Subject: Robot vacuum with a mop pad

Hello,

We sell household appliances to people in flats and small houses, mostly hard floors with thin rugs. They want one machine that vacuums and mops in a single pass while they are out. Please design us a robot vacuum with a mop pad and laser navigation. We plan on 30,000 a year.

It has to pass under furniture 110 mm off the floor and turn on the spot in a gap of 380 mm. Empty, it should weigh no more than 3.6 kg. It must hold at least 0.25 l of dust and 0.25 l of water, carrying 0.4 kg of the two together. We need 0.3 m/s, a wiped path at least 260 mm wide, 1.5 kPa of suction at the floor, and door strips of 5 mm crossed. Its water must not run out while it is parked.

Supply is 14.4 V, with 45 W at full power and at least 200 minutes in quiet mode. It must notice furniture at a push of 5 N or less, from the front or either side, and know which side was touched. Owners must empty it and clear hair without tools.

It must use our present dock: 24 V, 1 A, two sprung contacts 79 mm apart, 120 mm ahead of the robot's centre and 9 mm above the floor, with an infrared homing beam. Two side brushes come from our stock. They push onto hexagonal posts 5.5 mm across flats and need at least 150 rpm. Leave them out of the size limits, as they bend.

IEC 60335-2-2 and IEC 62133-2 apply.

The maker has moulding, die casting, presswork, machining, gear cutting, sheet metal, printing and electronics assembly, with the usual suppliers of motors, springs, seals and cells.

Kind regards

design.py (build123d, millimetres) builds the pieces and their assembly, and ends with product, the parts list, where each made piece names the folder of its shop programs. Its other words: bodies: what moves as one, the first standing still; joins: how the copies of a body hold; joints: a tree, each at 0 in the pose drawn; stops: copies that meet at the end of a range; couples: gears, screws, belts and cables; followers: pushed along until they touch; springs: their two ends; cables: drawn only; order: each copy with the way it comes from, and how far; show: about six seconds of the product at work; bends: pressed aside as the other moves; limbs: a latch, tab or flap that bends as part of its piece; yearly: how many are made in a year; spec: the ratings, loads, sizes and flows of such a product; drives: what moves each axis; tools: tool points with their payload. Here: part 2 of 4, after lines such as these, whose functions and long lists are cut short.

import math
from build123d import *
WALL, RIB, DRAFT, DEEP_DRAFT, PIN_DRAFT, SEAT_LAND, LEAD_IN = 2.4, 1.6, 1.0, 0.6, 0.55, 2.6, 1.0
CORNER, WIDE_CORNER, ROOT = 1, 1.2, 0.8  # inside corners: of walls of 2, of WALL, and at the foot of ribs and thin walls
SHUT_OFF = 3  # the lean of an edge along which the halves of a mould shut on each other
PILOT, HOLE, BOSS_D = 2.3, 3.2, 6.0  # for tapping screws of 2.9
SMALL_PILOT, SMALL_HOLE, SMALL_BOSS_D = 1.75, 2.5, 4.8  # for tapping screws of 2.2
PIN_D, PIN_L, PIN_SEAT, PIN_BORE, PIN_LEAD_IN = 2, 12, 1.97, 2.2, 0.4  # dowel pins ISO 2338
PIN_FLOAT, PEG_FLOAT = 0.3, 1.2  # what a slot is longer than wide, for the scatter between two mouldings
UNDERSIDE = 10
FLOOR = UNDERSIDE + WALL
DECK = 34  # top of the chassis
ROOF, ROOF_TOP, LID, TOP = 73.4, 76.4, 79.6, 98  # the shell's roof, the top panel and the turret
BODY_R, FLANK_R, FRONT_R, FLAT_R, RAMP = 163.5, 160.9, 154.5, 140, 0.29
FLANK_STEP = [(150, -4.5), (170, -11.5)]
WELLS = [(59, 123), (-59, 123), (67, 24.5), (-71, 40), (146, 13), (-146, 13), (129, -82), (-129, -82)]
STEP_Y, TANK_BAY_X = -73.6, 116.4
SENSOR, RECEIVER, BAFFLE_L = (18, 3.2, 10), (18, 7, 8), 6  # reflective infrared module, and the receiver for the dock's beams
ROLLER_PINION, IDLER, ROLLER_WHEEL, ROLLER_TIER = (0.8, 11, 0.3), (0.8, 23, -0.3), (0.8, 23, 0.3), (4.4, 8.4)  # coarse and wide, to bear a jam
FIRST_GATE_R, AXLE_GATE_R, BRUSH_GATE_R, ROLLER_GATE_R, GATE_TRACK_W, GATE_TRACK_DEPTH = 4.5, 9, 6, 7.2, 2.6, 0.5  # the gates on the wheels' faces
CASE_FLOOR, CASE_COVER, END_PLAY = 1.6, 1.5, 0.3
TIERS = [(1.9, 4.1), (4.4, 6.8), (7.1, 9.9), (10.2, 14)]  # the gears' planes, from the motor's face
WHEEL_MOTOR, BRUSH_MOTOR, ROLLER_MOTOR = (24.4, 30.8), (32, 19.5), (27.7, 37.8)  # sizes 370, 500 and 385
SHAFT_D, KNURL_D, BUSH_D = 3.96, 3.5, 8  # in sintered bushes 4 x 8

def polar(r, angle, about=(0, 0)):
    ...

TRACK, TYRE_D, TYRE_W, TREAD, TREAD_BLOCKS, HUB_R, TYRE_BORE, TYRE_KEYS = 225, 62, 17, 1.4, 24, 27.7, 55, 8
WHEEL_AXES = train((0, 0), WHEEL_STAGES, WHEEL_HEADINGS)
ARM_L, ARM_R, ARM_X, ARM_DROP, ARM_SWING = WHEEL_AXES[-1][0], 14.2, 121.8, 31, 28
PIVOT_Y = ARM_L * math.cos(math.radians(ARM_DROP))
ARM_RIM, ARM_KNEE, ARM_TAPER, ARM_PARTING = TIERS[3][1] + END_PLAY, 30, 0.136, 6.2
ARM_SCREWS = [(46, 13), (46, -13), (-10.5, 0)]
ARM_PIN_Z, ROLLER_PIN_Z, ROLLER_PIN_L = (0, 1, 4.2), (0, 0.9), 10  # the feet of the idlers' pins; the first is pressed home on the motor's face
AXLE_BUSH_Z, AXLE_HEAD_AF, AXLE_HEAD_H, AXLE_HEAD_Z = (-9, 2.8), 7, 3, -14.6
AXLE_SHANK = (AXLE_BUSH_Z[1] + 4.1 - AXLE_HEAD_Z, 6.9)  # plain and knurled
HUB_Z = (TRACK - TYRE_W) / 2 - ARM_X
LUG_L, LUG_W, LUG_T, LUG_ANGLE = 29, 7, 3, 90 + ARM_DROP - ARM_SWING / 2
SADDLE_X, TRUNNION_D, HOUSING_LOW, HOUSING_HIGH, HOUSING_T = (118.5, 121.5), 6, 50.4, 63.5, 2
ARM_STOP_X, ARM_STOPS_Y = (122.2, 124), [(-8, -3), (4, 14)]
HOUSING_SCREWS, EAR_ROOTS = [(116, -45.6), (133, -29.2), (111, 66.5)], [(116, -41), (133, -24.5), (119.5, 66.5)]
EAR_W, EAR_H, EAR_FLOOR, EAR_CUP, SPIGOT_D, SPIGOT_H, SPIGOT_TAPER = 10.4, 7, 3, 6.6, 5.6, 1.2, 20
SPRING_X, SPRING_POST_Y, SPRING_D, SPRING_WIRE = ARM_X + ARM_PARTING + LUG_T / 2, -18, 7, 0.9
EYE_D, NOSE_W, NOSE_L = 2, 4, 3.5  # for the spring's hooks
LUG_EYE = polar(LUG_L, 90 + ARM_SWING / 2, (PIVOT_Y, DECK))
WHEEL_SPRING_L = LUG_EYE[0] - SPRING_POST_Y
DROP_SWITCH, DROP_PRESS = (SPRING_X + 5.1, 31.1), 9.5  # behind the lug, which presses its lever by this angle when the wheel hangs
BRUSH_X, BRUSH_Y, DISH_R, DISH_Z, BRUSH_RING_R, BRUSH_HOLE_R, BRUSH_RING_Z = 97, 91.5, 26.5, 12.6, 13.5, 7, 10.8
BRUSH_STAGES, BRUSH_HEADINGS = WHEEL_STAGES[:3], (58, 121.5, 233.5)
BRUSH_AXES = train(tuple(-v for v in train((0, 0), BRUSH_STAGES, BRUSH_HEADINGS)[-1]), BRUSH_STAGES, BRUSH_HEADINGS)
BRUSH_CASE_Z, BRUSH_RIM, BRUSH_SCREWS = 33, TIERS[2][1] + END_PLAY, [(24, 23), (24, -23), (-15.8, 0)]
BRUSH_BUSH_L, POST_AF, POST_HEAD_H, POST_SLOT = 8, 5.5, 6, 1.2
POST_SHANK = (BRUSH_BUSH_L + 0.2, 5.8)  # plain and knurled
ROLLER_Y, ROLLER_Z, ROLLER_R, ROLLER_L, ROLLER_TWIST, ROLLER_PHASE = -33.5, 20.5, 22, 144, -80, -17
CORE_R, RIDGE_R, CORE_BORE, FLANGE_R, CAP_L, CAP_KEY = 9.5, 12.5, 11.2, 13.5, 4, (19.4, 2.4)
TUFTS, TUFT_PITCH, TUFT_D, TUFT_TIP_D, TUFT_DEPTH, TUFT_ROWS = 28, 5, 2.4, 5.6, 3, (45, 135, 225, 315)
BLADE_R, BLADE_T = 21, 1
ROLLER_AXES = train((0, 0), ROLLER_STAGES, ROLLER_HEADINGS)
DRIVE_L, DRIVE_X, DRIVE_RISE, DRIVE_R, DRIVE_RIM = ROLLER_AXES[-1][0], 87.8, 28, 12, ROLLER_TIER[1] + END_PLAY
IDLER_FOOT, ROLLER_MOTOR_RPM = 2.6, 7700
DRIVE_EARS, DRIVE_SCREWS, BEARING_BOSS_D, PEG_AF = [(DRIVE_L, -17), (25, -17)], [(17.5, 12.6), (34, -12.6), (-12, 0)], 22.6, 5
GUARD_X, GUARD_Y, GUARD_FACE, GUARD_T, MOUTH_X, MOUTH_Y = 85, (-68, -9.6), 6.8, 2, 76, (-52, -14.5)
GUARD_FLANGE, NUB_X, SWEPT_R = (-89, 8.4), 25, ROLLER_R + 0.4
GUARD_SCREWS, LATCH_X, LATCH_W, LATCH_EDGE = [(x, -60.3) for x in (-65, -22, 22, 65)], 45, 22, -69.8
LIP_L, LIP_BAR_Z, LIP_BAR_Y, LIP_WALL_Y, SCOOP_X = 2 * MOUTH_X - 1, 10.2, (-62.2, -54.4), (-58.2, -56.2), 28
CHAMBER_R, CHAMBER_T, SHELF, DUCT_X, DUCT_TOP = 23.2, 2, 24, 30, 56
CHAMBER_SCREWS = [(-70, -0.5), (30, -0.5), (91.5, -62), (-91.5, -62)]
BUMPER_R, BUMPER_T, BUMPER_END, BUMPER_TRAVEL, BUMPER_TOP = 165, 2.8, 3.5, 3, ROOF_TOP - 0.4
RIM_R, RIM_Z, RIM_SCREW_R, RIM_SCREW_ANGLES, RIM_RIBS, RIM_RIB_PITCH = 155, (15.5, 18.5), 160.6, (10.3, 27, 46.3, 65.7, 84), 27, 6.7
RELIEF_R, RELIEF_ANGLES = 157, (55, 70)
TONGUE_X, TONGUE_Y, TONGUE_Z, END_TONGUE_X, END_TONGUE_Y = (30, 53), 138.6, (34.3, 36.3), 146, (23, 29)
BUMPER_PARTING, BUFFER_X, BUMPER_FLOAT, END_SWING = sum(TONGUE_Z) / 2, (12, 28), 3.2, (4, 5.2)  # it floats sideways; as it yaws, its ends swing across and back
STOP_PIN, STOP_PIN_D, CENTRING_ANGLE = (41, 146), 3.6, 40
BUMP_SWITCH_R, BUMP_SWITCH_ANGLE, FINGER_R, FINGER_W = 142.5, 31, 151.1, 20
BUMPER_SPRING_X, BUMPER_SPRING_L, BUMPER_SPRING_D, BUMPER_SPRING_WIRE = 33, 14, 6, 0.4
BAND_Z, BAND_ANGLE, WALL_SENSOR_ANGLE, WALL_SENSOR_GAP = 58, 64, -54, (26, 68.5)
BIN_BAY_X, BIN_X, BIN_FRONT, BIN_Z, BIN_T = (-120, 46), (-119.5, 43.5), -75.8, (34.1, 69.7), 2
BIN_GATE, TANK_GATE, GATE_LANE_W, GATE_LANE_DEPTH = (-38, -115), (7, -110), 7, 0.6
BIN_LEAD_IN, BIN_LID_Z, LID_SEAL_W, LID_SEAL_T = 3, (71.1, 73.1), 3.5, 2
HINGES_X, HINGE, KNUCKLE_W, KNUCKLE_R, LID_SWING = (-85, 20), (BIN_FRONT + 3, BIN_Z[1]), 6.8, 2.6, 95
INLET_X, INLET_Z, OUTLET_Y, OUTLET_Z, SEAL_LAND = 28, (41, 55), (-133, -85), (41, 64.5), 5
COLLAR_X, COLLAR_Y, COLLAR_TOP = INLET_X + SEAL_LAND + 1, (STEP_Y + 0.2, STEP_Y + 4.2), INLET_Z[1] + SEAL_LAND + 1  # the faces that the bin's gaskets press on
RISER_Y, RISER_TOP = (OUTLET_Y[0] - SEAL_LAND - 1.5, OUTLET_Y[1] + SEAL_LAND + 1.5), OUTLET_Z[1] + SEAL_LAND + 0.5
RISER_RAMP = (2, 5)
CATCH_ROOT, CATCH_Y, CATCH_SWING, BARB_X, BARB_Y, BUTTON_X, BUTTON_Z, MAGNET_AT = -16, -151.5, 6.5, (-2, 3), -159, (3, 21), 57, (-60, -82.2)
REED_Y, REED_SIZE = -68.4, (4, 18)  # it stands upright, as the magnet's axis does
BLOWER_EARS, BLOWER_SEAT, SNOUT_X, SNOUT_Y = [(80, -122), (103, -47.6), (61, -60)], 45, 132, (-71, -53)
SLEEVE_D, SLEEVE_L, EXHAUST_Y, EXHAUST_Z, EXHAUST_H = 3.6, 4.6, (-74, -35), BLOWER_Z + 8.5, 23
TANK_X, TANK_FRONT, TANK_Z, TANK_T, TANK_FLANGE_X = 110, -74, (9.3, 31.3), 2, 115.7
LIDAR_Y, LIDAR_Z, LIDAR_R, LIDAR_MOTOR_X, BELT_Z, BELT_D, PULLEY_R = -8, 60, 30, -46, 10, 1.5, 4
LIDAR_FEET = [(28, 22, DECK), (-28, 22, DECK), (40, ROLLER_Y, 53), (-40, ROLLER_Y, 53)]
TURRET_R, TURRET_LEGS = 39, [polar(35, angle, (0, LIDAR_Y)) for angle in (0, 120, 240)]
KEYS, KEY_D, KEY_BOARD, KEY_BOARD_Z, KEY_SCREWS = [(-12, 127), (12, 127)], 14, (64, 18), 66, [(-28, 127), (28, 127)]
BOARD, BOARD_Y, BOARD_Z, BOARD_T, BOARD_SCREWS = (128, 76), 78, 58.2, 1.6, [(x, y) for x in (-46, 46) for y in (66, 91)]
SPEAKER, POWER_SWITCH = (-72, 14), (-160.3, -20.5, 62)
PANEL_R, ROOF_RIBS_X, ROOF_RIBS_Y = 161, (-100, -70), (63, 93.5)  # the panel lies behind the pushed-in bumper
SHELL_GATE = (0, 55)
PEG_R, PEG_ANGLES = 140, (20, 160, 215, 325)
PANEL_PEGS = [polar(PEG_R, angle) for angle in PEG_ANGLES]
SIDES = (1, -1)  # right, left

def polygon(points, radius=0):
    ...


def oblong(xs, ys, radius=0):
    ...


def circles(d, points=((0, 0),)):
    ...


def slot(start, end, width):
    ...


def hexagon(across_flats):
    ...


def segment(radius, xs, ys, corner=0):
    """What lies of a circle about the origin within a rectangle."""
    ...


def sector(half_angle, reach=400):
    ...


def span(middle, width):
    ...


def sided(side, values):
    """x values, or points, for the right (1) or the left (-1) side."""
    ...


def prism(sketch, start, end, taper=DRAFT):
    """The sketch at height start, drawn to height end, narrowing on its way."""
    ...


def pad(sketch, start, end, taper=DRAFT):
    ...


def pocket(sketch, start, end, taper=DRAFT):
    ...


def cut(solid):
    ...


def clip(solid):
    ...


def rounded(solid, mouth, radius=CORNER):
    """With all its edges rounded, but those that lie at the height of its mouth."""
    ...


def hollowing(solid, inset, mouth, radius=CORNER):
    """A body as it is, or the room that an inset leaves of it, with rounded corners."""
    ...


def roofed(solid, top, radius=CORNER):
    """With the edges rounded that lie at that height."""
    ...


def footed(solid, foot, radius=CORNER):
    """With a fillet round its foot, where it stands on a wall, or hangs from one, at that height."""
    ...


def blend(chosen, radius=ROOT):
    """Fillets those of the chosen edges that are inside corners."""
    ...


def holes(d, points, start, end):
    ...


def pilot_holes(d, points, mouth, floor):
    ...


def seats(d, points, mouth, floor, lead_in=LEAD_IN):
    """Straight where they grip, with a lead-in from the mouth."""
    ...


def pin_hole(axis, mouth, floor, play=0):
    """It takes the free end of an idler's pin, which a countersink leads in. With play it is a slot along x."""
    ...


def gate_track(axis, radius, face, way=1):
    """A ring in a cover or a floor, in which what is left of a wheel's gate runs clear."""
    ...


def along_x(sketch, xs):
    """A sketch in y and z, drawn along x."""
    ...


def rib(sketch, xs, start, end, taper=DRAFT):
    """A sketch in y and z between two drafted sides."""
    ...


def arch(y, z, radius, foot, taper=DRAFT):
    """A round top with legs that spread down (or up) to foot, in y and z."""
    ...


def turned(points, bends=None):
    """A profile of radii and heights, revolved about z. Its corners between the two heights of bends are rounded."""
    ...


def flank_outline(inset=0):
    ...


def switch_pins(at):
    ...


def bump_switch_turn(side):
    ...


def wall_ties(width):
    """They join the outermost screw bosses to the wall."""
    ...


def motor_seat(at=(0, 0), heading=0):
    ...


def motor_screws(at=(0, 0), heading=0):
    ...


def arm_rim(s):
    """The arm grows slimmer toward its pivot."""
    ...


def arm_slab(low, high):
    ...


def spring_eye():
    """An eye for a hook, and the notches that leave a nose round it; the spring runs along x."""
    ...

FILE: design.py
def wheel_arm(side):
    """The gear case that swings, with the lug for its spring."""
    outline, axle = slot((0, 0), (ARM_L, 0), 2 * ARM_R), [WHEEL_AXES[-1]]
    eye = polar(LUG_L, -side * LUG_ANGLE)
    with BuildPart() as arm:
        for end in (0, ARM_RIM):
            pad(outline, ARM_PARTING, end)
        pad(slot((0, 0), eye, LUG_W), ARM_PARTING, ARM_PARTING + LUG_T, 0)
        cut(rounded(prism(slot((0, 0), (ARM_L, 0), 2 * ARM_R - 3.2), ARM_RIM, CASE_FLOOR), ARM_RIM, ROOT))
        for end in (0, ARM_RIM):
            pad(circles(SMALL_BOSS_D, ARM_SCREWS[:2]), ARM_PARTING, end, DEEP_DRAFT)
        pad(circles(SMALL_BOSS_D + 0.4, ARM_SCREWS[2:]), CASE_FLOOR, ARM_RIM, DEEP_DRAFT)
        pad(segment(ARM_R - 1, (-20, 3), (-20, 20)) - circles(22), CASE_FLOOR, ARM_RIM)  # a thicker wall under the lug
        cut(arm_slab(0, 20))
        pad(circles(2 * ARM_R - 0.25), 0, -4)  # the sleeve round the motor is the inner journal
        cut(rounded(prism(circles(WHEEL_MOTOR[0] + 0.5), -4, 0), -4, ROOT))
        motor_seat()
        gate_track(WHEEL_AXES[1], FIRST_GATE_R, CASE_FLOOR, -1)
        for axis, tier, foot in zip(WHEEL_AXES[1:], TIERS, ARM_PIN_Z):
            pad(circles(4.6, [axis]), CASE_FLOOR, tier[0] - 0.1)
            seats(PIN_SEAT, [axis], tier[0], foot)
        add(footed(prism(circles(11.6, axle), CASE_FLOOR, AXLE_BUSH_Z[1] + 4), CASE_FLOOR, ROOT))
        add(footed(prism(circles(11.8, axle), 0, AXLE_BUSH_Z[0]), 0, ROOT))
        seats(BUSH_D - 0.04, axle, AXLE_BUSH_Z[0], AXLE_BUSH_Z[0] + 4)
        seats(BUSH_D - 0.04, axle, AXLE_BUSH_Z[1] + 4, AXLE_BUSH_Z[1])
        pocket(circles(6.4, axle), AXLE_BUSH_Z[1], AXLE_BUSH_Z[0] + 4)
        cut([pilot_holes(SMALL_PILOT, [point], arm_rim(point[0]) + 0.4, CASE_FLOOR) for point in ARM_SCREWS])
        pocket(Pos(eye) * Rot(0, 0, -side * ARM_DROP) * spring_eye(), ARM_PARTING, ARM_PARTING + LUG_T, 0)
    return arm.part


def make_right_arm():
    return wheel_arm(1)


def make_left_arm():
    return wheel_arm(-1)


def arm_screw_seat(point):
    return arm_rim(point[0]) + CASE_COVER + (0.4 if point[0] < ARM_KNEE else 0)


def make_arm_cover():
    shoulder = 139.8 - ARM_X
    with BuildPart() as cover:
        pad(slot((0, 0), (ARM_L, 0), 2 * ARM_R - 0.2), 0, 2 * ARM_RIM, 0)
        pad(circles(SMALL_BOSS_D, ARM_SCREWS[:2]), 0, 2 * ARM_RIM, 0)
        clip(arm_slab(0, CASE_COVER))
        pad(circles(8.4), arm_rim(0) + 0.7, shoulder)
        add(rib(polygon([(-12.8, arm_rim(0) + 0.7), (12.8, arm_rim(0) + 0.7), (12.8, arm_rim(0) + 2.2), (3, shoulder - 1), (-3, shoulder - 1), (-12.8, arm_rim(0) + 2.2)]),
                span(0, RIB), arm_rim(0), shoulder))  # braces the journal when the robot is leant on
        brace = [(-7.6, arm_rim(-7.6) + 0.7), (24, arm_rim(24) + 0.7), (24, arm_rim(24) + CASE_COVER), (3, shoulder - 1), (-3, shoulder - 1), (-7.6, arm_rim(-7.6) + 2.2)]
        add(Rot(0, 0, -90) * rib(polygon(brace), span(0, RIB), arm_rim(-7.6), shoulder))  # and against the spring's pull
        pad(circles(TRUNNION_D), shoulder, shoulder + 2.4, 0)  # the outer journal
        pocket(circles(3.4), shoulder + 2.4, arm_rim(0) + CASE_COVER)
        pad(circles(SMALL_BOSS_D, ARM_SCREWS[2:]), arm_rim(ARM_SCREWS[2][0]) + 0.7, arm_screw_seat(ARM_SCREWS[2]), 0)
        for axis, tier, foot, play in zip(WHEEL_AXES[1:], TIERS[1:], ARM_PIN_Z, (PIN_FLOAT, PIN_FLOAT, 0)):  # the most loaded pin locates the cover
            pad(circles(4.6, [axis]), arm_rim(axis[0]) + 0.7, tier[1] + 0.1)
            if foot + PIN_L + 1.1 > arm_rim(axis[0]) + CASE_COVER + 0.5:
                pad(circles(4.6, [axis]), ARM_RIM + CASE_COVER, foot + PIN_L + 1.1)
            pin_hole(axis, tier[1] + 0.1, foot + PIN_L + 0.1, play)
        gate_track(WHEEL_AXES[-1], AXLE_GATE_R, ARM_RIM)
        holes(SMALL_HOLE, ARM_SCREWS, 0, shoulder)
    return cover.part


def headed_shaft(across_flats, head, plain, knurled):
    """From the underside of its hexagon head: a journal, then a knurl for the gear."""
    with BuildPart() as shaft:
        add(turned([(0, 0), (SHAFT_D / 2, 0), (SHAFT_D / 2, plain - 0.5), (KNURL_D / 2, plain), (KNURL_D / 2, plain + knurled - 0.3), (KNURL_D / 2 - 0.3, plain + knurled), (0, plain + knurled)]))
        pad(hexagon(across_flats), 0, -head, 0)
    return shaft.part


def make_wheel_axle():
    return headed_shaft(AXLE_HEAD_AF, AXLE_HEAD_H, *AXLE_SHANK)


def tyre_keys(d):
    return circles(d, [polar(TYRE_BORE / 2 + 0.1, 360 * k / TYRE_KEYS) for k in range(TYRE_KEYS)])


def make_wheel_hub():
    """Closed toward the middle of the robot; z runs outward from that face."""
    boss, socket = AXLE_BUSH_Z[0] - HUB_Z - 0.2, AXLE_HEAD_Z - HUB_Z
    with BuildPart() as hub:
        pad(circles(2 * HUB_R + 0.4), 0, TYRE_W)
        cut(roofed(prism(circles(2 * HUB_R - 5.4), TYRE_W, 2, 1.5), 2))
        add(footed(prism(circles(11.4), 2, socket + 2), 2))
        pad(circles(7.4), socket, boss)
        for k in range(TYRE_KEYS // 2):
            add(Rot(0, 0, 360 * k / TYRE_KEYS) * footed(prism(oblong(span(0, 2 * HUB_R - 4), span(0, 1.4)), 2, boss - 1), 2, ROOT))
        pocket(tyre_keys(2.3) + [Rot(0, 0, 360 * k / TYRE_KEYS) * oblong((TYRE_BORE / 2 + 0.1, TYRE_D), span(0, 2.3)) for k in range(TYRE_KEYS)], TYRE_W, 0)
        pocket(hexagon(AXLE_HEAD_AF - 0.04), 0, socket, 0)
        seats(SHAFT_D - 0.04, [(0, 0)], socket, boss)
        cut(turned([(HUB_R - 4.6, 0), (HUB_R - 4.2, 0.4), (HUB_R - 3.2, 0.4), (HUB_R - 2.8, 0)]))
    return hub.part


def make_tyre():
    """Chevrons down the middle, between two staggered rows of shoulder blocks."""
    r, half = TYRE_D / 2, TYRE_W / 2
    chevron = polygon([(0, 3.6), (-3.8, 1), (-3.8, -3.6), (0, -1.4), (3.8, -3.6), (3.8, 1)])
    shoulders = [polygon(sided(side, [(4.8, -2), (half + 1, -3.6), (half + 1, 1.4), (4.8, 3)])) for side in SIDES]
    radial = Plane((0, 0, 0), x_dir=(0, 0, 1), z_dir=(1, 0, 0)).location
    blocks = [radial * prism(chevron, r - TREAD - 1, r + 1, 0)]
    blocks += [Rot(0, 0, 180 / TREAD_BLOCKS) * radial * prism(shoulder, r - TREAD - 1, r + 1, 0) for shoulder in shoulders]
    with BuildPart() as tyre:
        pad(circles(2 * (r - TREAD)), -half, half, 0)
        with PolarLocations(0, TREAD_BLOCKS):
            add(blocks)
        clip(turned([(TYRE_BORE / 2, -half), (r - 1, -half), (r - 0.3, 1.5 - half), (r, -4), (r, 4), (r - 0.3, half - 1.5), (r - 1, half), (TYRE_BORE / 2, half)]))
        pad(tyre_keys(1.7), -half, half, 0)
    return tyre.part


def housing_body(side, inset):
    """The hood over wheel and arm, or with an inset the room in it."""
    low = [(SADDLE_X[0] + 1.5 * inset, 20), (SADDLE_X[0] + 1.5 * inset, 63.5 - inset), (134.5 - inset / 2, 63.5 - inset), (142 - inset, 51.5 - inset / 3), (142 - inset, -25.2 + inset), (110, -25.2 + inset), (110, 20)]
    with BuildPart(mode=Mode.PRIVATE) as body:
        pad(oblong(sided(side, (100.3 + inset, 124.2 - inset)), (-41.7 + inset, 30 - inset)), DECK, HOUSING_HIGH + HOUSING_T - inset, DEEP_DRAFT)
        clip(along_x(circles(2 * (HOUSING_HIGH + HOUSING_T - inset - 24), [(-6, 24)]), (-200, 200)))
    return hollowing(body.part, inset, DECK) + hollowing(prism(polygon(sided(side, low)), DECK, HOUSING_LOW + HOUSING_T - inset, DEEP_DRAFT), inset, DECK)


def arm_back(y):
    """The height of the arm's upper face, beside its floor, with the wheel pushed in."""
    slope = math.radians(ARM_DROP - ARM_SWING)
    return DECK - (PIVOT_Y - y) * math.tan(slope) + (ARM_R - 0.05) / math.cos(slope)


def post_eye(xs):
    return along_x(Pos(SPRING_POST_Y, LUG_EYE[1]) * spring_eye(), xs)


def inner_journal(side):
    """The upper half of the arm's inner bearing. Its front is eased, as the housing goes on slantwise, along the lug."""
    lead_in = polygon([(0, 0), (ARM_R + 0.7, 0), polar(ARM_R - 0.1, 24)])
    return rib(Pos(PIVOT_Y, DECK) * (circles(2 * ARM_R) + lead_in), sided(side, (SADDLE_X[0] - 2, SADDLE_X[1] + 2)), DECK, HOUSING_LOW, SHUT_OFF)


def outer_journal(side):
    return rib(circles(TRUNNION_D + 0.2, [(PIVOT_Y, DECK)]), sided(side, (138, 143)), DECK, HOUSING_LOW, SHUT_OFF)


def wheel_housing(side):
    roof, top, swing = HOUSING_LOW + HOUSING_T, LUG_EYE[1] + SPRING_D / 2, math.radians(ARM_SWING / 2)
    stop = (roof - DECK) * math.tan(swing) + LUG_W / 2 / math.cos(swing) + 0.02
    ears = sided(side, HOUSING_SCREWS)
    with BuildPart() as housing:
        for ear, root in zip(ears, sided(side, EAR_ROOTS)):  # cups, whose walls carry the load when the robot is stepped on
            pad(slot(ear, root, EAR_W), DECK, DECK + EAR_H)
            pocket(slot(ear, root, EAR_CUP), DECK + EAR_H, DECK + EAR_FLOOR)
        add(housing_body(side, 0))
        cut(housing_body(side, HOUSING_T))
        cut([inner_journal(side), outer_journal(side)])
        pocket(oblong(span(side * SPRING_X, LUG_T + 1), (PIVOT_Y - stop, PIVOT_Y + stop + 0.5)), HOUSING_LOW, roof, 0)  # its rear end stops the hanging arm by the lug
        for ys in ARM_STOPS_Y:  # the robot rests on the arm here, over the axle
            add(rib(polygon([*[(y, arm_back(y)) for y in ys], *[(y, HOUSING_LOW + 1) for y in ys[::-1]]]), sided(side, ARM_STOP_X), HOUSING_LOW + 1, DECK, DEEP_DRAFT))
        add(rib(polygon([(SPRING_POST_Y, roof), (DROP_SWITCH[1] - 15, roof), (SPRING_POST_Y + 12, roof + 4), (SPRING_POST_Y, roof + 4)]), span(side * SPRING_X, RIB), roof, ROOF))  # braces the spring's post
        add(rib(polygon([(SPRING_POST_Y - 6, roof), (SPRING_POST_Y + NOSE_L, roof), (SPRING_POST_Y + NOSE_L - 0.2, top), (SPRING_POST_Y - 3.5, top)]), span(side * SPRING_X, 3.2), roof, ROOF))
        cut(post_eye(span(side * SPRING_X, 4)))
        pad(circles(1.9, sided(side, switch_pins(DROP_SWITCH))), roof, roof + 5.4, 0)
        pocket(circles(SPIGOT_D + 0.06, ears[2:]), DECK, DECK + SPIGOT_H, SPIGOT_TAPER)
        pocket(slot(*[(ears[0][0], y) for y in span(ears[0][1], 0.6)], SPIGOT_D + 0.06), DECK, DECK + SPIGOT_H, SPIGOT_TAPER)
        holes(HOLE, ears, DECK, DECK + EAR_FLOOR)
    return housing.part


def make_right_wheel_housing():
    return wheel_housing(1)


def make_left_wheel_housing():
    return wheel_housing(-1)


def coil(d, wire, length):
    with BuildPart() as spring:
        pad(circles(d), 0, length, 0)
        holes(d - 2 * wire, [(0, 0)], 0, length)
    return spring.part


def make_wheel_spring():
    return coil(SPRING_D, SPRING_WIRE, WHEEL_SPRING_L)


# Side-brush drives; z runs down from the motor's face

def brush_case_outline(radius):
    with BuildSketch(mode=Mode.PRIVATE) as shape:
        add(polygon(BRUSH_AXES))
        offset(amount=radius)
    return shape.sketch


def brush_flange():
    with BuildSketch(mode=Mode.PRIVATE) as shape:
        add(brush_case_outline(12.7))
        for ear in BRUSH_SCREWS:
            add(slot(ear, (8, 0), 6))
    return shape.sketch


def make_brush_gear_case():
    with BuildPart() as case:
        pad(brush_case_outline(12.6), BRUSH_RIM, 0, DEEP_DRAFT)
        pad(brush_flange(), BRUSH_RIM, BRUSH_RIM - 2)
        cut(roofed(prism(brush_case_outline(11), BRUSH_RIM, CASE_FLOOR, DEEP_DRAFT), CASE_FLOOR, ROOT))
        holes(5.2, motor_screws(BRUSH_AXES[0], BRUSH_HEADINGS[0]), CASE_FLOOR, BRUSH_RIM)  # flat seats for the screws' heads
        motor_seat(BRUSH_AXES[0], BRUSH_HEADINGS[0])
        gate_track(BRUSH_AXES[1], FIRST_GATE_R, CASE_FLOOR, -1)
        for axis, tier, foot in zip(BRUSH_AXES[1:3], TIERS, ARM_PIN_Z):
            pad(circles(4.6, [axis]), CASE_FLOOR, tier[0] - 0.1)
            seats(PIN_SEAT, [axis], TIERS[1][0], foot)
        pad(circles(5), CASE_FLOOR, TIERS[0][1] - 0.2)  # takes the thrust when a brush is pressed on
        pocket(circles(2.4), 0, TIERS[0][1] - 1.8)
        holes(SMALL_HOLE, BRUSH_SCREWS, 0, BRUSH_RIM)
    return case.part


def make_brush_gear_cover():
    foot = BRUSH_RIM + BRUSH_BUSH_L - 0.1
    with BuildPart() as cover:
        pad(brush_flange(), BRUSH_RIM, BRUSH_RIM + CASE_COVER, 0)
        pad(circles(2 * BRUSH_HOLE_R - 0.4), BRUSH_RIM + CASE_COVER, foot)
        for axis, tier, start in zip(BRUSH_AXES[1:3], TIERS[1:], ARM_PIN_Z):
            pad(circles(4.6, [axis]), BRUSH_RIM, tier[1] + 0.1)
            pad(circles(4.6, [axis]), BRUSH_RIM + CASE_COVER, start + PIN_L + 1.1)
            pin_hole(axis, tier[1] + 0.1, start + PIN_L + 0.1)
        seats(BUSH_D - 0.04, [(0, 0)], foot, BRUSH_RIM)
        gate_track((0, 0), BRUSH_GATE_R, BRUSH_RIM)
        holes(SMALL_HOLE, BRUSH_SCREWS, 0, foot)
    return cover.part


def make_brush_post():
    with BuildPart() as post:
        add(headed_shaft(POST_AF, POST_HEAD_H, *POST_SHANK))
        pocket(oblong(span(0, 2 * POST_AF), span(0, POST_SLOT)), -POST_HEAD_H, -POST_HEAD_H / 2, 0)
    return post.part


# Main roller; z runs along it toward the drive

def core_section():
    """A round with two ridges, which the twist keeps free of undercuts."""
    flank = math.degrees(math.acos(CORE_R / RIDGE_R))
    with BuildSketch(mode=Mode.PRIVATE) as shape:
        with BuildLine():
            for half in (0, 180):
                Polyline(polar(CORE_R, half - flank), polar(RIDGE_R, half), polar(CORE_R, half + flank))
                ThreePointArc(polar(CORE_R, half + flank), polar(CORE_R, half + 90), polar(CORE_R, half + 180 - flank))
        make_face()
    return shape.sketch


def twisted(sketch):
    start = Pos(0, 0, -ROLLER_L / 2) * Rot(0, 0, -ROLLER_TWIST / 2) * sketch.face()
    return Solid.extrude_linear_with_rotation(start, (0, 0, 0), (0, 0, ROLLER_L), ROLLER_TWIST)


def core_bore(way):
    """Half of the bore, with the two keyways for a cap under the ridges."""
    end = way * ROLLER_L / 2
    with BuildPart(mode=Mode.PRIVATE) as bore:
        pad(circles(CORE_BORE), end, 0, 0.51)
        add(Rot(0, 0, way * ROLLER_TWIST / 2) * prism(oblong(span(0, CAP_KEY[0] + 0.2), span(0, CAP_KEY[1] + 0.1)), end, end - way * (CAP_L + 0.3)))
    return bore.part


def tuft_places(row=0):
    """Each with z pointing out along its tuft."""
    stations = [(k - (TUFTS - 1) / 2) * TUFT_PITCH for k in range(TUFTS)]
    return [Pos(0, 0, z) * Rot(0, 0, row + ROLLER_TWIST * z / ROLLER_L) * Rot(0, 90, 0) for z in stations]


def make_roller_core():
    """Its wall is thick enough for blind holes, in which the tufts' staples bite."""
    floor = CORE_R - TUFT_DEPTH
    with BuildPart() as core:
        add(twisted(core_section()))
        cut([core_bore(way) for way in SIDES])
        tuft_hole = turned([(0, floor - 0.7), (TUFT_D / 2, floor), (TUFT_D / 2, RIDGE_R), (0, RIDGE_R)])
        cut([place * tuft_hole for row in TUFT_ROWS for place in tuft_places(row)])
    return core.part


def make_bristle_row():
    tuft = turned([(0, CORE_R - TUFT_DEPTH), (TUFT_D / 2, CORE_R - TUFT_DEPTH), (TUFT_D / 2, CORE_R + BLADE_T + 0.1), (TUFT_TIP_D / 2, ROLLER_R), (0, ROLLER_R)])
    with BuildPart() as row:
        add([place * Rot(0, 0, 90) * tuft for place in tuft_places()])
    return row.part


def blade_section():
    """A foot that lies under a row of tufts, and a blade that stands beside it."""
    root, tip, foot = TUFT_D / 2 + 0.3, TUFT_TIP_D / 2 + 0.2, TUFT_D / 2 + BLADE_T
    with BuildSketch(mode=Mode.PRIVATE) as shape:
        add(polygon([(CORE_R - 1, -foot), (CORE_R + BLADE_T, -foot), (CORE_R + BLADE_T, root), (BLADE_R, tip), (BLADE_R - 0.2, tip + BLADE_T), (CORE_R - 1, root + BLADE_T)]))
        Circle(CORE_R, mode=Mode.SUBTRACT)
    return shape.sketch


def make_roller_blade():
    """A rubber strip laid along the helix; the tufts are stapled through its foot."""
    with BuildPart() as blade:
        add(twisted(blade_section()))
        cut([place * prism(circles(TUFT_D + 0.1), CORE_R - 1, CORE_R + BLADE_T + 0.2, 0) for place in tuft_places()])
    return blade.part


def roller_cap():
    """Flange and plug; z runs outward from the core's end."""
    pad(circles(2 * FLANGE_R), 0, 2, 0)
    pad(circles(CORE_BORE - 0.1), 0, -CAP_L, 0.55)
    pad(oblong(span(0, CAP_KEY[0]), span(0, CAP_KEY[1])), 0, -CAP_L)


def make_drive_cap():
    socket = DRIVE_X - 5 - ROLLER_L / 2
    with BuildPart() as cap:
        roller_cap()
        pad(circles(9), 2, socket - 0.3)
        pad(oblong(span(0, PEG_AF + 0.05), span(0, PEG_AF + 0.05)), socket - 0.3, socket + 4.2, DEEP_DRAFT)
        pocket(circles(5.2), -CAP_L, socket - 2.3)
        pocket(circles(2), socket - 2.3, socket + 2.4)
    return cap.part


def make_idle_cap():
    with BuildPart() as cap:
        roller_cap()
        pad(circles(6.4), -CAP_L, -5.4)
        holes(2.95, [(0, 0)], -3.6, 2)  # for a dowel pin of 3
    return cap.part


def make_bearing_cap():
    """It lies in the chamber's saddle; its flat rests on the guard."""
    with BuildPart() as cap:
        pad(segment(FLANGE_R + 0.5, (-20, 20), (-8, 20)), 0, 5.4, DEEP_DRAFT)
        pocket(segment(FLANGE_R - 1.3, (-20, 20), (-6.2, 20)), 5.4, 1.8)
        pad(circles(9.2), 1.8, 5.4)
        holes(5.92, [(0, 0)], 0, 4)  # for a sintered bush 3 x 6
        holes(3.6, [(0, 0)], 4, 4.2)
    return cap.part


def make_roller_gear_case():
    output = [ROLLER_AXES[-1]]
    with BuildPart() as case:
        pad(slot((0, 0), (DRIVE_L, 0), 2 * DRIVE_R), 0, DRIVE_RIM)
        for ear in DRIVE_EARS:
            pad(slot(ear, (ear[0], 0), 6), 0, CASE_FLOOR, 0)
        pocket(slot((0, 0), (DRIVE_L, 0), 2 * DRIVE_R - 2.6), DRIVE_RIM, CASE_FLOOR)
        pad(circles(SMALL_BOSS_D, DRIVE_SCREWS), 0, DRIVE_RIM, DEEP_DRAFT)
        pad(circles(BEARING_BOSS_D, output), 0, -5, 2)
        seats(18.91, output, -5, 0, 2)  # for a bearing 6800
        holes(16, output, 0, CASE_FLOOR)
        motor_seat()
        gate_track(ROLLER_AXES[1], FIRST_GATE_R, CASE_FLOOR, -1)
        for axis, top, foot in zip(ROLLER_AXES[1:3], (TIERS[0][0], IDLER_FOOT), ROLLER_PIN_Z):
            pad(circles(4.6, [axis]), CASE_FLOOR, top - 0.1, 0)
            holes(PIN_SEAT, [axis], foot, DRIVE_RIM)
        cut(pilot_holes(SMALL_PILOT, DRIVE_SCREWS, DRIVE_RIM, 0))
        holes(SMALL_HOLE, DRIVE_EARS, 0, CASE_FLOOR)
    return case.part


def make_roller_gear_cover():
    with BuildPart() as cover:
        pad(slot((0, 0), (DRIVE_L, 0), 2 * DRIVE_R - 0.2), DRIVE_RIM, DRIVE_RIM + CASE_COVER, 0)
        pad(circles(SMALL_BOSS_D, DRIVE_SCREWS), DRIVE_RIM, DRIVE_RIM + CASE_COVER, 0)
        pad(circles(4.6, ROLLER_AXES[1:3]), DRIVE_RIM, ROLLER_TIER[1] + 0.1, 0)
        for axis, foot in zip(ROLLER_AXES[1:3], ROLLER_PIN_Z):
            pad(circles(4.6, [axis]), DRIVE_RIM + CASE_COVER, foot + ROLLER_PIN_L + 1.1, 0)
            pin_hole(axis, ROLLER_TIER[1] + 0.1, foot + ROLLER_PIN_L + 0.1)
        for axis in ROLLER_AXES[2:]:
            gate_track(axis, ROLLER_GATE_R, DRIVE_RIM)
        holes(SMALL_HOLE, DRIVE_SCREWS, 0, 2 * DRIVE_RIM)
    return cover.part


def drive_place():
    motor = polar(DRIVE_L, DRIVE_RISE, (ROLLER_Y, ROLLER_Z))
    return Location(Plane((DRIVE_X, *motor), x_dir=(0, *polar(-1, DRIVE_RISE)), z_dir=(1, 0, 0)))


def drive_ears():
    return [tuple((drive_place() * Pos(ear)).position)[1:] for ear in DRIVE_EARS]

def chamber_body(inset):
    """The chamber with its duct, or with an inset the room in it."""
    end, rear = DRIVE_X - inset, STEP_Y + WALL + 0.5
    with BuildPart(mode=Mode.PRIVATE) as body:
        add(hollowing(prism(oblong(span(0, 2 * end), (rear + 0.8 * inset, -5.3 - inset)), FLOOR, SHELF + CHAMBER_T - inset, DEEP_DRAFT), inset, FLOOR))
        pad(circles(12 - 2 * inset, CHAMBER_SCREWS), FLOOR, SHELF + CHAMBER_T - inset)
        for radius, half in ((CHAMBER_R, MOUTH_X + CHAMBER_T - inset), (FLANGE_R + 0.7, end)):
            add(hollowing(rib(arch(ROLLER_Y, ROLLER_Z, radius + CHAMBER_T - inset, FLOOR), span(0, 2 * half), FLOOR, DUCT_TOP, DEEP_DRAFT), inset, FLOOR))
        duct = [(rear + 0.15 + 0.8 * inset, SHELF - 2), (rear + 0.55 + 0.8 * inset, DUCT_TOP + CHAMBER_T - inset), (-56 - inset / 2, DUCT_TOP + CHAMBER_T - inset), (ROLLER_Y + 8 - inset, 40 - inset / 2), (ROLLER_Y, SHELF - 2)]
        add(hollowing(rib(polygon(duct), span(0, 2 * (DUCT_X + CHAMBER_T - inset)), FLOOR, DUCT_TOP + 5, DEEP_DRAFT), inset, SHELF - 2))
    return body.part


def duct_collar():
    """It stands in the wall of the bin's bay, so that the bin seals on the duct itself."""
    return prism(oblong(span(0, 2 * COLLAR_X), COLLAR_Y), DECK + 0.2, COLLAR_TOP, DEEP_DRAFT)


def duct_mouth():
    return Rot(90, 0, 0) * prism(bin_inlet(INLET_X), -STEP_Y, -STEP_Y - 7)


def latch_notches():
    return [prism(oblong(span(side * LATCH_X, LATCH_W + 2), (STEP_Y, GUARD_Y[0])), FLOOR, 18, SHUT_OFF) for side in SIDES]


def drive_saddle():
    """It takes the boss of the drive's bearing."""
    return rib(arch(ROLLER_Y, ROLLER_Z, BEARING_BOSS_D / 2 + 0.1, FLOOR, SHUT_OFF), (GUARD_X - 1, DRIVE_X + 1), FLOOR, DUCT_TOP, SHUT_OFF)


def make_roller_chamber():
    with BuildPart() as chamber:
        add(chamber_body(0))
        blend(chamber.edges().filter_by_position(Axis.Z, SHELF + 1, DUCT_TOP).filter_by_position(Axis.Y, STEP_Y + 5, 0), CORNER)
        for y, z in drive_ears():
            pad(oblong((MOUTH_X, DRIVE_X - 0.15), span(y, 4.6)), SHELF, z + 2.6, DEEP_DRAFT)
        pad(circles(BOSS_D + 0.4, [foot[:2] for foot in LIDAR_FEET[2:]]), 43, LIDAR_FEET[2][2])
        blend(chamber.edges(Select.LAST))
        pad(circles(BOSS_D + 0.4, BLOWER_EARS[2:]), SHELF, BLOWER_SEAT)
        add(duct_collar())
        blend(chamber.edges(Select.LAST).filter_by_position(Axis.Y, COLLAR_Y[1] - 0.5, COLLAR_Y[1]))
        pad(oblong(span(MAGNET_AT[0], 6), (REED_Y + REED_SIZE[0] / 2, REED_Y + REED_SIZE[0] / 2 + 2)), SHELF + CHAMBER_T, SHELF + REED_SIZE[1], DEEP_DRAFT)  # carries the reed switch
        cut(chamber_body(CHAMBER_T))
        cut([duct_mouth(), *latch_notches()])
        pad(oblong((DRIVE_X - 7.2, DRIVE_X - 5.25), span(ROLLER_Y, 12)), ROLLER_Z + FLANGE_R + 1.5, ROLLER_Z + 7.8)  # keeps the bearing in its seat
        for side in SIDES:  # end walls, which seat the guard and the bearing cap
            for ys in ((STEP_Y + 4, ROLLER_Y - FLANGE_R - 0.7), (ROLLER_Y + FLANGE_R + 0.7, -6.5)):
                pad(oblong(sided(side, (MOUTH_X, MOUTH_X + 2)), ys), SHELF + 0.5, FLOOR, DEEP_DRAFT)
                blend(chamber.edges(Select.LAST).filter_by_position(Axis.X, *span(side * (MOUTH_X + 2), 0.5)))
        cut(drive_saddle())
        cut(along_x(circles(SMALL_PILOT, drive_ears()), (DRIVE_X - 7, DRIVE_X)))
        holes(HOLE, CHAMBER_SCREWS, SHELF, SHELF + CHAMBER_T)
        cut(pilot_holes(PILOT, [foot[:2] for foot in LIDAR_FEET[2:]], LIDAR_FEET[2][2], 45))
        cut(pilot_holes(PILOT, BLOWER_EARS[2:], BLOWER_SEAT, SHELF + 5))
    return chamber.part


def guard_latch(side, hollow=True):
    """A hairpin spring: its outer leg carries the barb and the finger tab."""
    edge = LATCH_EDGE + 0.1
    outside = [(-62.6, GUARD_FACE), (-63, 22), (-63.8, 23), (-66.2, 23), (-67, 22), (edge + 0.9, 15), (edge - 0.9, 13), (edge - 0.9, FLOOR), (edge, FLOOR), (edge + 0.2, GUARD_FACE)]
    inside = [(edge + 2, GUARD_FACE), (edge + 2.2, FLOOR), (-65.6, 21.6), (-64.4, 21.6), (-64.2, GUARD_FACE)]
    with BuildPart(mode=Mode.PRIVATE) as latch:
        for end, taper in ((0, DRAFT), (SHELF, SHUT_OFF)):
            add(rib(polygon(outside + inside * hollow), span(side * LATCH_X, LATCH_W), FLOOR, end, taper))
    return latch.part


def guard_body():
    with BuildPart(mode=Mode.PRIVATE) as body:
        loft([Pos(0, 0, FLOOR) * oblong(span(0, 2 * GUARD_X), GUARD_Y, 3), Pos(0, 0, GUARD_FACE) * oblong(span(0, 2 * GUARD_X - 5), (GUARD_Y[0] + 1, GUARD_Y[1] - 3.2), 2)], ruled=True)
    return body.part


def guard_flange(low, high):
    """At the idle end the guard laps over the chassis."""
    return prism(oblong((GUARD_FLANGE[0], 6 - GUARD_X), (GUARD_Y[0] + 0.4, GUARD_Y[1] - 1.4), 2), low, high, 0)


def latch_gap(side):
    return prism(oblong(span(side * LATCH_X, LATCH_W + 3), (LATCH_EDGE, -63.4)), GUARD_FACE, FLOOR, SHUT_OFF)


def make_brush_guard():
    back = GUARD_FACE + GUARD_T
    with BuildPart() as guard:
        add([guard_body(), guard_flange(GUARD_FLANGE[1], UNDERSIDE - 0.1), guard_flange(UNDERSIDE - 0.1, FLOOR) & prism(oblong(span(0, 2 * GUARD_X), GUARD_Y, 3), 0, FLOOR, 0)])
        pocket(oblong(span(0, 2 * GUARD_X - 7), (GUARD_Y[0] + 2.4, MOUTH_Y[1] + 0.1), 1), FLOOR, back)
        cut(along_x(circles(BEARING_BOSS_D + 1, [(ROLLER_Y, ROLLER_Z)]), (MOUTH_X, GUARD_X + 1)))
        pad(oblong((-MOUTH_X - 3, -MOUTH_X - 1), span(ROLLER_Y, 18)), back, FLOOR)  # carries the bearing cap
        add(rib(polygon([(ROLLER_Y - 6, back), (ROLLER_Y + 6, back), (ROLLER_Y + 4, 16), (ROLLER_Y - 4, 16)]), (-MOUTH_X - 6, -MOUTH_X - 4.1), back, SHELF))  # keeps the roller in its socket
        pocket(oblong(span(0, 2 * MOUTH_X), MOUTH_Y), GUARD_FACE, back, 0)
        cut(along_x(circles(2 * SWEPT_R, [(ROLLER_Y, ROLLER_Z)]), span(0, 2 * MOUTH_X)))
        cut(along_x(polygon([(MOUTH_Y[0], GUARD_FACE + 0.5), (MOUTH_Y[0], back), (MOUTH_Y[0] - 1.6, back)]), span(0, 2 * MOUTH_X)))  # the lip lies on this bevel
        pad(circles(7, GUARD_SCREWS), back, LIP_BAR_Z, 0)
        holes(4.6, GUARD_SCREWS, GUARD_FACE, back - 0.1)
        holes(SMALL_HOLE, GUARD_SCREWS, GUARD_FACE, LIP_BAR_Z)
        for side in SIDES:
            cut(latch_gap(side))
            add(guard_latch(side))
            pad(circles(1.4, [(x, LATCH_EDGE + 1.2) for x in span(side * LATCH_X, LATCH_W - 5)]), GUARD_FACE, GUARD_FACE - 0.5, 0)
            pad(oblong(span(side * NUB_X, 3), (MOUTH_Y[1] - 1, MOUTH_Y[1])), GUARD_FACE, GUARD_FACE + 0.9, 0)
            pad(oblong(span(side * LATCH_X, 12), (GUARD_Y[1] - 2.6, GUARD_Y[1] + 1.7)), FLOOR, FLOOR + 1.6, 0)  # front tongue
    return guard.part


def lip_profile():
    """Its edge wipes the floor behind the roller."""
    back, mouth = GUARD_FACE + GUARD_T, MOUTH_Y[0]
    return [(-56.6, back), (mouth - 1.5, back), (mouth + 0.1, GUARD_FACE + 0.5), (-47.4, -0.2), (-46.7, 0.2), (mouth + 0.8, GUARD_FACE + 1), (mouth - 1.5, back + 1.6), (-56.6, back + 1.6)]


def make_guard_lip():
    with BuildPart() as lip:
        add(along_x(polygon(lip_profile()), span(0, LIP_L)))
    return lip.part


def scoop(hollow=True):
    front, top = LIP_BAR_Y[1], LIP_BAR_Z + 1.8
    foot = [(front - 2.2, top), (front - 2.2, LIP_BAR_Z)] if hollow else [(-66, LIP_BAR_Z)]
    return rib(polygon([(front, LIP_BAR_Z), (front, top), (-63.4, 28), (-65, 28), *foot]), span(0, 2 * SCOOP_X - RIB / 2), LIP_BAR_Z, DECK, SHUT_OFF)


def make_lip_bar():
    """It clamps the lip. Its wall closes the chamber behind the roller, and its scoop leads the dirt up into the duct."""
    top, end = LIP_BAR_Z + 1.8, MOUTH_X - 0.6
    with BuildPart() as bar:
        pad(circles(SMALL_BOSS_D - 0.4, GUARD_SCREWS[1:3]), LIP_BAR_Z, SHELF + 2, -DEEP_DRAFT)
        clip(scoop(hollow=False))
        add(scoop())
        pad(circles(SMALL_BOSS_D, GUARD_SCREWS[::3]), LIP_BAR_Z, LIP_BAR_Z + 6.5)
        for side in SIDES:
            pad(oblong(sided(side, (SCOOP_X - RIB, end)), LIP_BAR_Y), LIP_BAR_Z, top, 0)
            pad(oblong(sided(side, (SCOOP_X - RIB, end)), LIP_WALL_Y), top, SHELF - 0.3)
            blend(bar.edges(Select.LAST).filter_by(Axis.X).filter_by_position(Axis.Z, top, top + 1))
            pad(oblong(sided(side, (SCOOP_X - RIB, SCOOP_X)), (LIP_BAR_Y[0], LIP_WALL_Y[1])), top, SHELF - 0.3)
        cut(pilot_holes(SMALL_PILOT, GUARD_SCREWS, LIP_BAR_Z, LIP_BAR_Z + 5.6))
    return bar.part


# Bumper

def rim_screws():
    return [polar(RIM_SCREW_R, 90 + side * angle) for angle in RIM_SCREW_ANGLES for side in SIDES]


def front_half(start, end):
    return prism(oblong((-200, 200), (BUMPER_END, 200)), start, end, DEEP_DRAFT)


def bumper_wall(low, high, inner=BUMPER_R - BUMPER_T):
    """Thickest at the parting."""
    lean = lambda z: abs(z - BUMPER_PARTING) * math.tan(math.radians(0.55))
    levels = [low, BUMPER_PARTING, high] if low < BUMPER_PARTING else [low, high]
    return turned([(BUMPER_R - lean(z), z) for z in levels] + [(inner + lean(z), z) for z in levels[::-1]])


def centring_window():
    """A stop pin rests in its point. Its ramps turn a knock from the side backward, and the springs centre the bumper again."""
    rise, depth = BUMPER_FLOAT * math.tan(math.radians(CENTRING_ANGLE)), BUMPER_TRAVEL + 0.6
    with BuildSketch(mode=Mode.PRIVATE) as shape:
        add(polygon([(0, 0), (BUMPER_FLOAT, rise), (BUMPER_FLOAT, depth), (-BUMPER_FLOAT, depth), (-BUMPER_FLOAT, rise)]))
        offset(amount=STOP_PIN_D / 2 + 0.01)
    return shape.sketch


def make_bumper():
    with BuildPart() as bumper:
        add(bumper_wall(RIM_Z[1], BUMPER_TOP))
        with BuildPart(mode=Mode.INTERSECT):
            for end in (RIM_Z[1], BUMPER_TOP):
                add(front_half(BUMPER_PARTING, end))
        pocket(sector(BAND_ANGLE), BUMPER_TOP, BAND_Z)
        pad(circles(SMALL_BOSS_D, rim_screws()), BUMPER_PARTING, RIM_Z[1], DEEP_DRAFT)
        for side in SIDES:  # tongues, which slide between chassis and shell
            pad(segment(BUMPER_R - 1, sided(side, TONGUE_X), (TONGUE_Y, 200)), *TONGUE_Z, 0)
            pad(segment(BUMPER_R - 1, sided(side, (END_TONGUE_X, 200)), END_TONGUE_Y), *TONGUE_Z, 0)
            pad(oblong(span(side * BUMPER_SPRING_X, 4.8), (TONGUE_Y - 7, TONGUE_Y + 1), 0.8), *TONGUE_Z, 0)  # its corners grip the spring
            pocket(Pos(side * STOP_PIN[0], STOP_PIN[1]) * centring_window(), *TONGUE_Z, 0)
            finger = bump_switch_turn(side) * segment(BUMPER_R - 1, span(0, FINGER_W), (FINGER_R, 200))  # presses the switch of its own side
            pad(finger, *TONGUE_Z, 0)
            pad(finger - circles(2 * (FRONT_R + BUMPER_TRAVEL)), BUMPER_PARTING - 2.6, TONGUE_Z[0], 0)
            pad(segment(BUMPER_R - 1, sided(side, BUFFER_X), (TONGUE_Y, 200)) - circles(2 * FRONT_R + 0.04, [(0, BUMPER_TRAVEL)]), BUMPER_PARTING - 2.6, BUMPER_PARTING, 0)  # takes a knock to the chassis
        cut(pilot_holes(SMALL_PILOT, rim_screws(), RIM_Z[1], BUMPER_PARTING - 2))
    return bumper.part


def make_bumper_window():
    """The band that lets the dock's beams through, with a lap behind the bumper's edge. The wall sensor looks out through a gap, where no pane returns its light."""
    lap = BUMPER_R - BUMPER_T + 0.2
    with BuildPart() as band:
        add(turned([(BUMPER_R - 0.25, BAND_Z), (BUMPER_R - 0.45, BUMPER_TOP), (lap - 1, BUMPER_TOP), (lap - 1.3, BAND_Z), (lap - 1.3, BAND_Z - 2.8), (lap - 0.05, BAND_Z - 2.8), (lap - 0.05, BAND_Z)]))
        with BuildPart(mode=Mode.INTERSECT):
            for end in (BAND_Z - 3, BUMPER_TOP):
                pad(sector(BAND_ANGLE - 0.15), BAND_Z, end, DEEP_DRAFT)
        pocket(Rot(0, 0, WALL_SENSOR_ANGLE) * oblong(span(0, WALL_SENSOR_GAP[0]), (FRONT_R, 200)), BUMPER_TOP, WALL_SENSOR_GAP[1])
    return band.part


def make_bumper_rim():
    low, high = RIM_Z
    with BuildPart() as rim:
        add(turned([(RIM_R, high), (RIM_R + 0.1, low + 0.8), (RIM_R + 1, low), (BUMPER_R - 3, low), (BUMPER_R - 0.3, high - 1.1), (BUMPER_R - 0.2, high)]))
        clip(front_half(high, low))
        ridge = prism(oblong(span(0, 1), (BUMPER_R - 5, BUMPER_R - 0.6)), high - 1, low - 0.3, 0)
        add([Rot(0, 0, (k - RIM_RIBS // 2) * RIM_RIB_PITCH) * ridge for k in range(RIM_RIBS) if all(abs(abs(k - RIM_RIBS // 2) * RIM_RIB_PITCH - angle) > 1.2 for angle in RIM_SCREW_ANGLES)])
        for side in SIDES:  # reliefs beside the cliff sensors
            first, last = (90 - side * angle for angle in RELIEF_ANGLES)
            with BuildSketch(Plane.XY.offset(low)):
                with BuildLine():
                    ThreePointArc(*[polar(RELIEF_R, angle) for angle in (first, (first + last) / 2, last)])
                    Polyline(polar(RELIEF_R, last), polar(RIM_R - 2, last - 3 * side), polar(RIM_R - 2, first + 3 * side), polar(RELIEF_R, first))
                make_face()
            extrude(amount=high - low, mode=Mode.SUBTRACT)
        holes(4.5, rim_screws(), low - 1, high - 1.2)
        holes(SMALL_HOLE, rim_screws(), low, high)
    return rim.part


def make_bumper_spring():
    return coil(BUMPER_SPRING_D, BUMPER_SPRING_WIRE, BUMPER_SPRING_L)



SKIRT_Z, MOUTH_BEVEL = 17, 36
GRILLE = [oblong((EXHAUST_Y[0] + 2, EXHAUST_Y[1] - 2), span(EXHAUST_Z + 4.4 * k, 2.6), 1.2) for k in range(-2, 3)]


def shell_body(inset):
    top = ROOF if inset else ROOF_TOP
    with BuildPart(mode=Mode.PRIVATE) as body:
        pad(circles(2 * (BODY_R - 0.9 * inset)).rotate(Axis.Z, 90), SKIRT_Z, top, DEEP_DRAFT)
        clip(prism(flank_outline(inset - 0.2), SKIRT_Z, top, DEEP_DRAFT))
        pad(circles(2 * (FRONT_R + 0.15 - inset)).rotate(Axis.Z, -90), SKIRT_Z, top, DEEP_DRAFT)
    return body.part


def switch_seat():
    x, y, z = POWER_SWITCH
    return [along_x(oblong(span(y, 11.5), span(z, 16), 1), (x - 10, x)), along_x(oblong(span(y, 8.5), span(z, 13.5)), (x, x + 1.8))]


def under_roof(angle, height, radius):
    """The place of a sensor that looks outward."""
    return Rot(0, 0, angle) * Pos(0, radius, ROOF - height / 2) * Rot(90, 0, 0)


def bay_outline(grow):
    """The bin's bay. Its mouth is flared, its right wall stands clear of the outlet gasket, and it has recesses for the lid's hinges."""
    (left, right), front, mouth = BIN_BAY_X, STEP_Y + grow, -math.sqrt(BODY_R ** 2 - BIN_BAY_X[0] ** 2)
    behind = right + RISER_RAMP[0] + grow
    with BuildSketch(mode=Mode.PRIVATE) as shape:
        add(polygon([(left - grow, front), (left - grow, mouth + 3 * BIN_LEAD_IN + grow), (left - BIN_LEAD_IN - grow, mouth + BIN_LEAD_IN + grow), (left - BIN_LEAD_IN - grow, -200),
                     (behind, -200), (behind, RISER_Y[0] + grow), (right + grow, RISER_Y[0] + grow), (right + grow, front)]))
        for x in HINGES_X:
            add(oblong(span(x, PIN_L + 3.6 + 2 * grow), (STEP_Y, front + 5.6)))
        fillet([corner for corner in shape.vertices() if corner.Y > STEP_Y], 2)
    return shape.sketch


def shell_notches():
    """What is open at the foot of the wall, out to well beyond it: ahead of the skirt, and for tank, bin, bumper and sensors."""
    far, (left, right) = 300, BIN_BAY_X
    (x0, y0), (x1, y1) = FLANK_STEP
    flank = [(x0, y0 - 0.2), (far, y0 - 0.2 + (far - x0) * (y1 - y0) / (x1 - x0)), (far, far)]
    left_edge, right_edge = ((x, -math.sqrt((BODY_R - 0.5) ** 2 - x ** 2)) for x in (left - BIN_LEAD_IN, right + RISER_RAMP[0]))
    mouth = [(-far, left_edge[1]), (left + 20, left_edge[1]), polar(20, 180 - MOUTH_BEVEL, right_edge), polar(150, -MOUTH_BEVEL, right_edge), (-far, -far)]
    notches = [(polygon(flank + sided(-1, flank[::-1])), DECK), (oblong(span(0, 2 * TANK_BAY_X - 0.5), (-far, TANK_FRONT - 20)), DECK - WALL), (polygon(mouth), ROOF)]
    for side in SIDES:  # slots in which the bumper floats
        slots = [oblong(sided(side, (TONGUE_X[0] - BUMPER_FLOAT - 0.3, TONGUE_X[1] + BUMPER_FLOAT + 0.3)), (TONGUE_Y - BUMPER_TRAVEL, far)),
                 oblong(sided(side, (END_TONGUE_X - END_SWING[0], far)), (END_TONGUE_Y[0] - END_SWING[1], END_TONGUE_Y[1] + END_SWING[0])),
                 bump_switch_turn(side) * oblong(span(0, FINGER_W + 2 * END_SWING[0]), (FINGER_R - BUMPER_TRAVEL, far))]
        notches += [(outline, TONGUE_Z[1] + 0.3) for outline in slots]
    notches += [(Rot(0, 0, angle) * oblong(span(0, SENSOR[0] + 0.6), (FRONT_R - 5, far)), ROOF) for angle in (0, WALL_SENSOR_ANGLE)]
    with BuildPart(mode=Mode.PRIVATE) as notched:
        for outline, top in notches:
            pad(outline, top, SKIRT_Z, -SHUT_OFF)
    return notched.part


def make_upper_shell():
    with BuildPart(mode=Mode.PRIVATE) as room:
        add(rounded(shell_body(WALL), SKIRT_Z, WIDE_CORNER))
        cut(footed(prism(bay_outline(2.4), ROOF, DECK, DEEP_DRAFT), ROOF, WIDE_CORNER))
        pocket(oblong((-200, POWER_SWITCH[0] + 1.8), span(POWER_SWITCH[1], 14)), ROOF, POWER_SWITCH[2] - 10, DEEP_DRAFT)
        cut(footed(prism(circles(7.8, WELLS), ROOF, DECK, DEEP_DRAFT), ROOF, ROOT))
        pocket(wall_ties(2.2), ROOF, DECK, DEEP_DRAFT)
        fillet([edge for edge in room.edges() if edge.length > DECK and any(5 < math.dist(tuple(edge.center())[:2], well) < 10 for well in WELLS[4:])], ROOT)
    with BuildPart() as shell:
        add(shell_body(0))
        fillet([shell.edges().sort_by_distance((side * FRONT_R, FLANK_STEP[0][1], DECK))[0] for side in SIDES], WIDE_CORNER)
        cut(room.part)
        pocket(circles(2 * FLANK_R + 0.9).rotate(Axis.Z, 90), SKIRT_Z, DECK, DEEP_DRAFT)
        cut(roofed(prism(bay_outline(0.2), SKIRT_Z, ROOF, DEEP_DRAFT), ROOF))
        pocket(oblong(span(0, 2 * COLLAR_X + 0.8), span(STEP_Y, 18)), DECK, COLLAR_TOP + 0.4, DEEP_DRAFT)
        pocket(oblong(span(BIN_BAY_X[1], 12), (RISER_Y[0] - RISER_RAMP[1] - 0.4, RISER_Y[1] + 0.4)), DECK, RISER_TOP + 0.4, DEEP_DRAFT)
        cut(shell_notches())
        pocket(circles(4.6, WELLS), ROOF_TOP, DECK + 12, DEEP_DRAFT)
        cut(pilot_holes(PILOT, WELLS, DECK, DECK + 12))
        # Roof
        holes(2 * LIDAR_R + 2.4, [(0, LIDAR_Y)], ROOF, ROOF_TOP)
        holes(HOLE, TURRET_LEGS, ROOF, ROOF_TOP)
        for angle in PEG_ANGLES:  # radial slots centre the top panel, however the two shrink
            pocket(slot(*[polar(r, angle) for r in span(PEG_R, PEG_FLOAT)], HOLE + 0.2), ROOF, ROOF_TOP, 0)
        pocket(slot(*KEYS, KEY_D + 7.4), ROOF_TOP - 1, ROOF_TOP, 0)
        holes(KEY_D + 4, KEYS, ROOF, ROOF_TOP)  # leaves a free web round each key
        pad(circles(SMALL_BOSS_D, KEY_SCREWS), ROOF, KEY_BOARD_Z + BOARD_T)
        cut(pilot_holes(SMALL_PILOT, KEY_SCREWS, KEY_BOARD_Z + BOARD_T, ROOF + 0.6))
        pad(circles(31, [SPEAKER]), ROOF, ROOF - 2.8, 0)
        holes(28.1, [SPEAKER], ROOF - 3, ROOF)
        holes(24, [SPEAKER], ROOF, ROOF_TOP)
        pocket(oblong((BARB_X[0] - 1, BARB_X[1] + 1), (BARB_Y - 0.2, BARB_Y + 5)), ROOF, ROOF_TOP, 0)  # takes the bin's catch
        for x in ROOF_RIBS_X:
            pad(oblong(span(x, RIB), (STEP_Y + 2, -10)), ROOF, ROOF - 2.8, 0)
        for y in ROOF_RIBS_Y:
            pad(oblong((-112, 112), span(y, RIB)), ROOF, ROOF - 2.8, 0)
        # Exhaust grille and the seat of the main switch
        cut([along_x(opening, (FLAT_R, 200)) for opening in GRILLE])
        cut(switch_seat())
    return shell.part


def make_top_panel():
    with BuildPart() as panel:
        pad(circles(2 * PANEL_R), ROOF_TOP, LID, 0)
        fillet(panel.edges().sort_by(Axis.Z)[-1], 1.2)
        add(Pos(0, LIDAR_Y) * turned([(0, LID), (TURRET_R + 4, LID), (TURRET_R + 2, LID + 1.2), (0, LID + 1.2)]))
        pocket(circles(2 * TURRET_R + 0.6, [(0, LIDAR_Y)]), ROOF_TOP, LID + 1.2)
        holes(KEY_D + 0.6, KEYS, ROOF_TOP, LID)
        for x, half in ((-9, 5), (-4.5, 9), (0, 10.5), (4.5, 9), (9, 5)):  # sound slots
            pocket(Pos(SPEAKER) * slot((x, -half), (x, half), 2.8), ROOF_TOP, LID)
        pad(circles(HOLE - 0.2, PANEL_PEGS), ROOF_TOP, ROOF + 0.4, 0)
        pocket(circles(9, [SHELL_GATE]), ROOF_TOP, ROOF_TOP + GATE_LANE_DEPTH, 45)  # takes what is left of the shell's sprue
    return panel.part


def make_turret_cap():
    with BuildPart() as cap:
        pad(circles(2 * TURRET_R, [(0, LIDAR_Y)]), TOP - 6.5, TOP)
        fillet(cap.edges().sort_by(Axis.Z)[-1], 2)
        pocket(circles(2 * TURRET_R - 4, [(0, LIDAR_Y)]), TOP - 6.5, TOP - WALL)
        pad(circles(BOSS_D + 0.4, TURRET_LEGS), TOP - WALL, ROOF_TOP, DEEP_DRAFT)
        cut(pilot_holes(PILOT, TURRET_LEGS, ROOF_TOP, TOP - WALL))
    return cap.part


def make_keypad():
    with BuildPart() as keypad:
        pad(slot(*KEYS, KEY_D + 7), ROOF_TOP - 1, ROOF_TOP, 0)
        pad(circles(KEY_D, KEYS), ROOF_TOP, LID + 0.3)
        pad(circles(3.5, KEYS), ROOF_TOP - 1, KEY_BOARD_Z + BOARD_T + 5.25)
    return keypad.part


def bare_board(size, points, middle):
    with BuildPart() as board:
        pad(oblong(span(0, size[0]), span(0, size[1]), 2), 0, BOARD_T, 0)
        holes(SMALL_HOLE, [(x, y - middle) for x, y in points], 0, BOARD_T)
    return board.part


def make_main_board():
    return bare_board(BOARD, BOARD_SCREWS, BOARD_Y)


def make_key_board():
    return bare_board(KEY_BOARD, KEY_SCREWS, KEYS[0][1])


# Dust bin and air path

def bin_plan(inset):
    """Its front left corner is chamfered, to find the bay."""
    left, right, front, lead_in = BIN_X[0] + inset, BIN_X[1] - inset, BIN_FRONT - inset, BIN_LEAD_IN - 0.4 * inset
    with BuildSketch(mode=Mode.PRIVATE) as shape:
        Circle(BODY_R - 0.3 - inset)
        add(polygon([(left, -200), (right, -200), (right, front), (left + lead_in, front), (left, front - lead_in)]), mode=Mode.INTERSECT)
    return shape.sketch
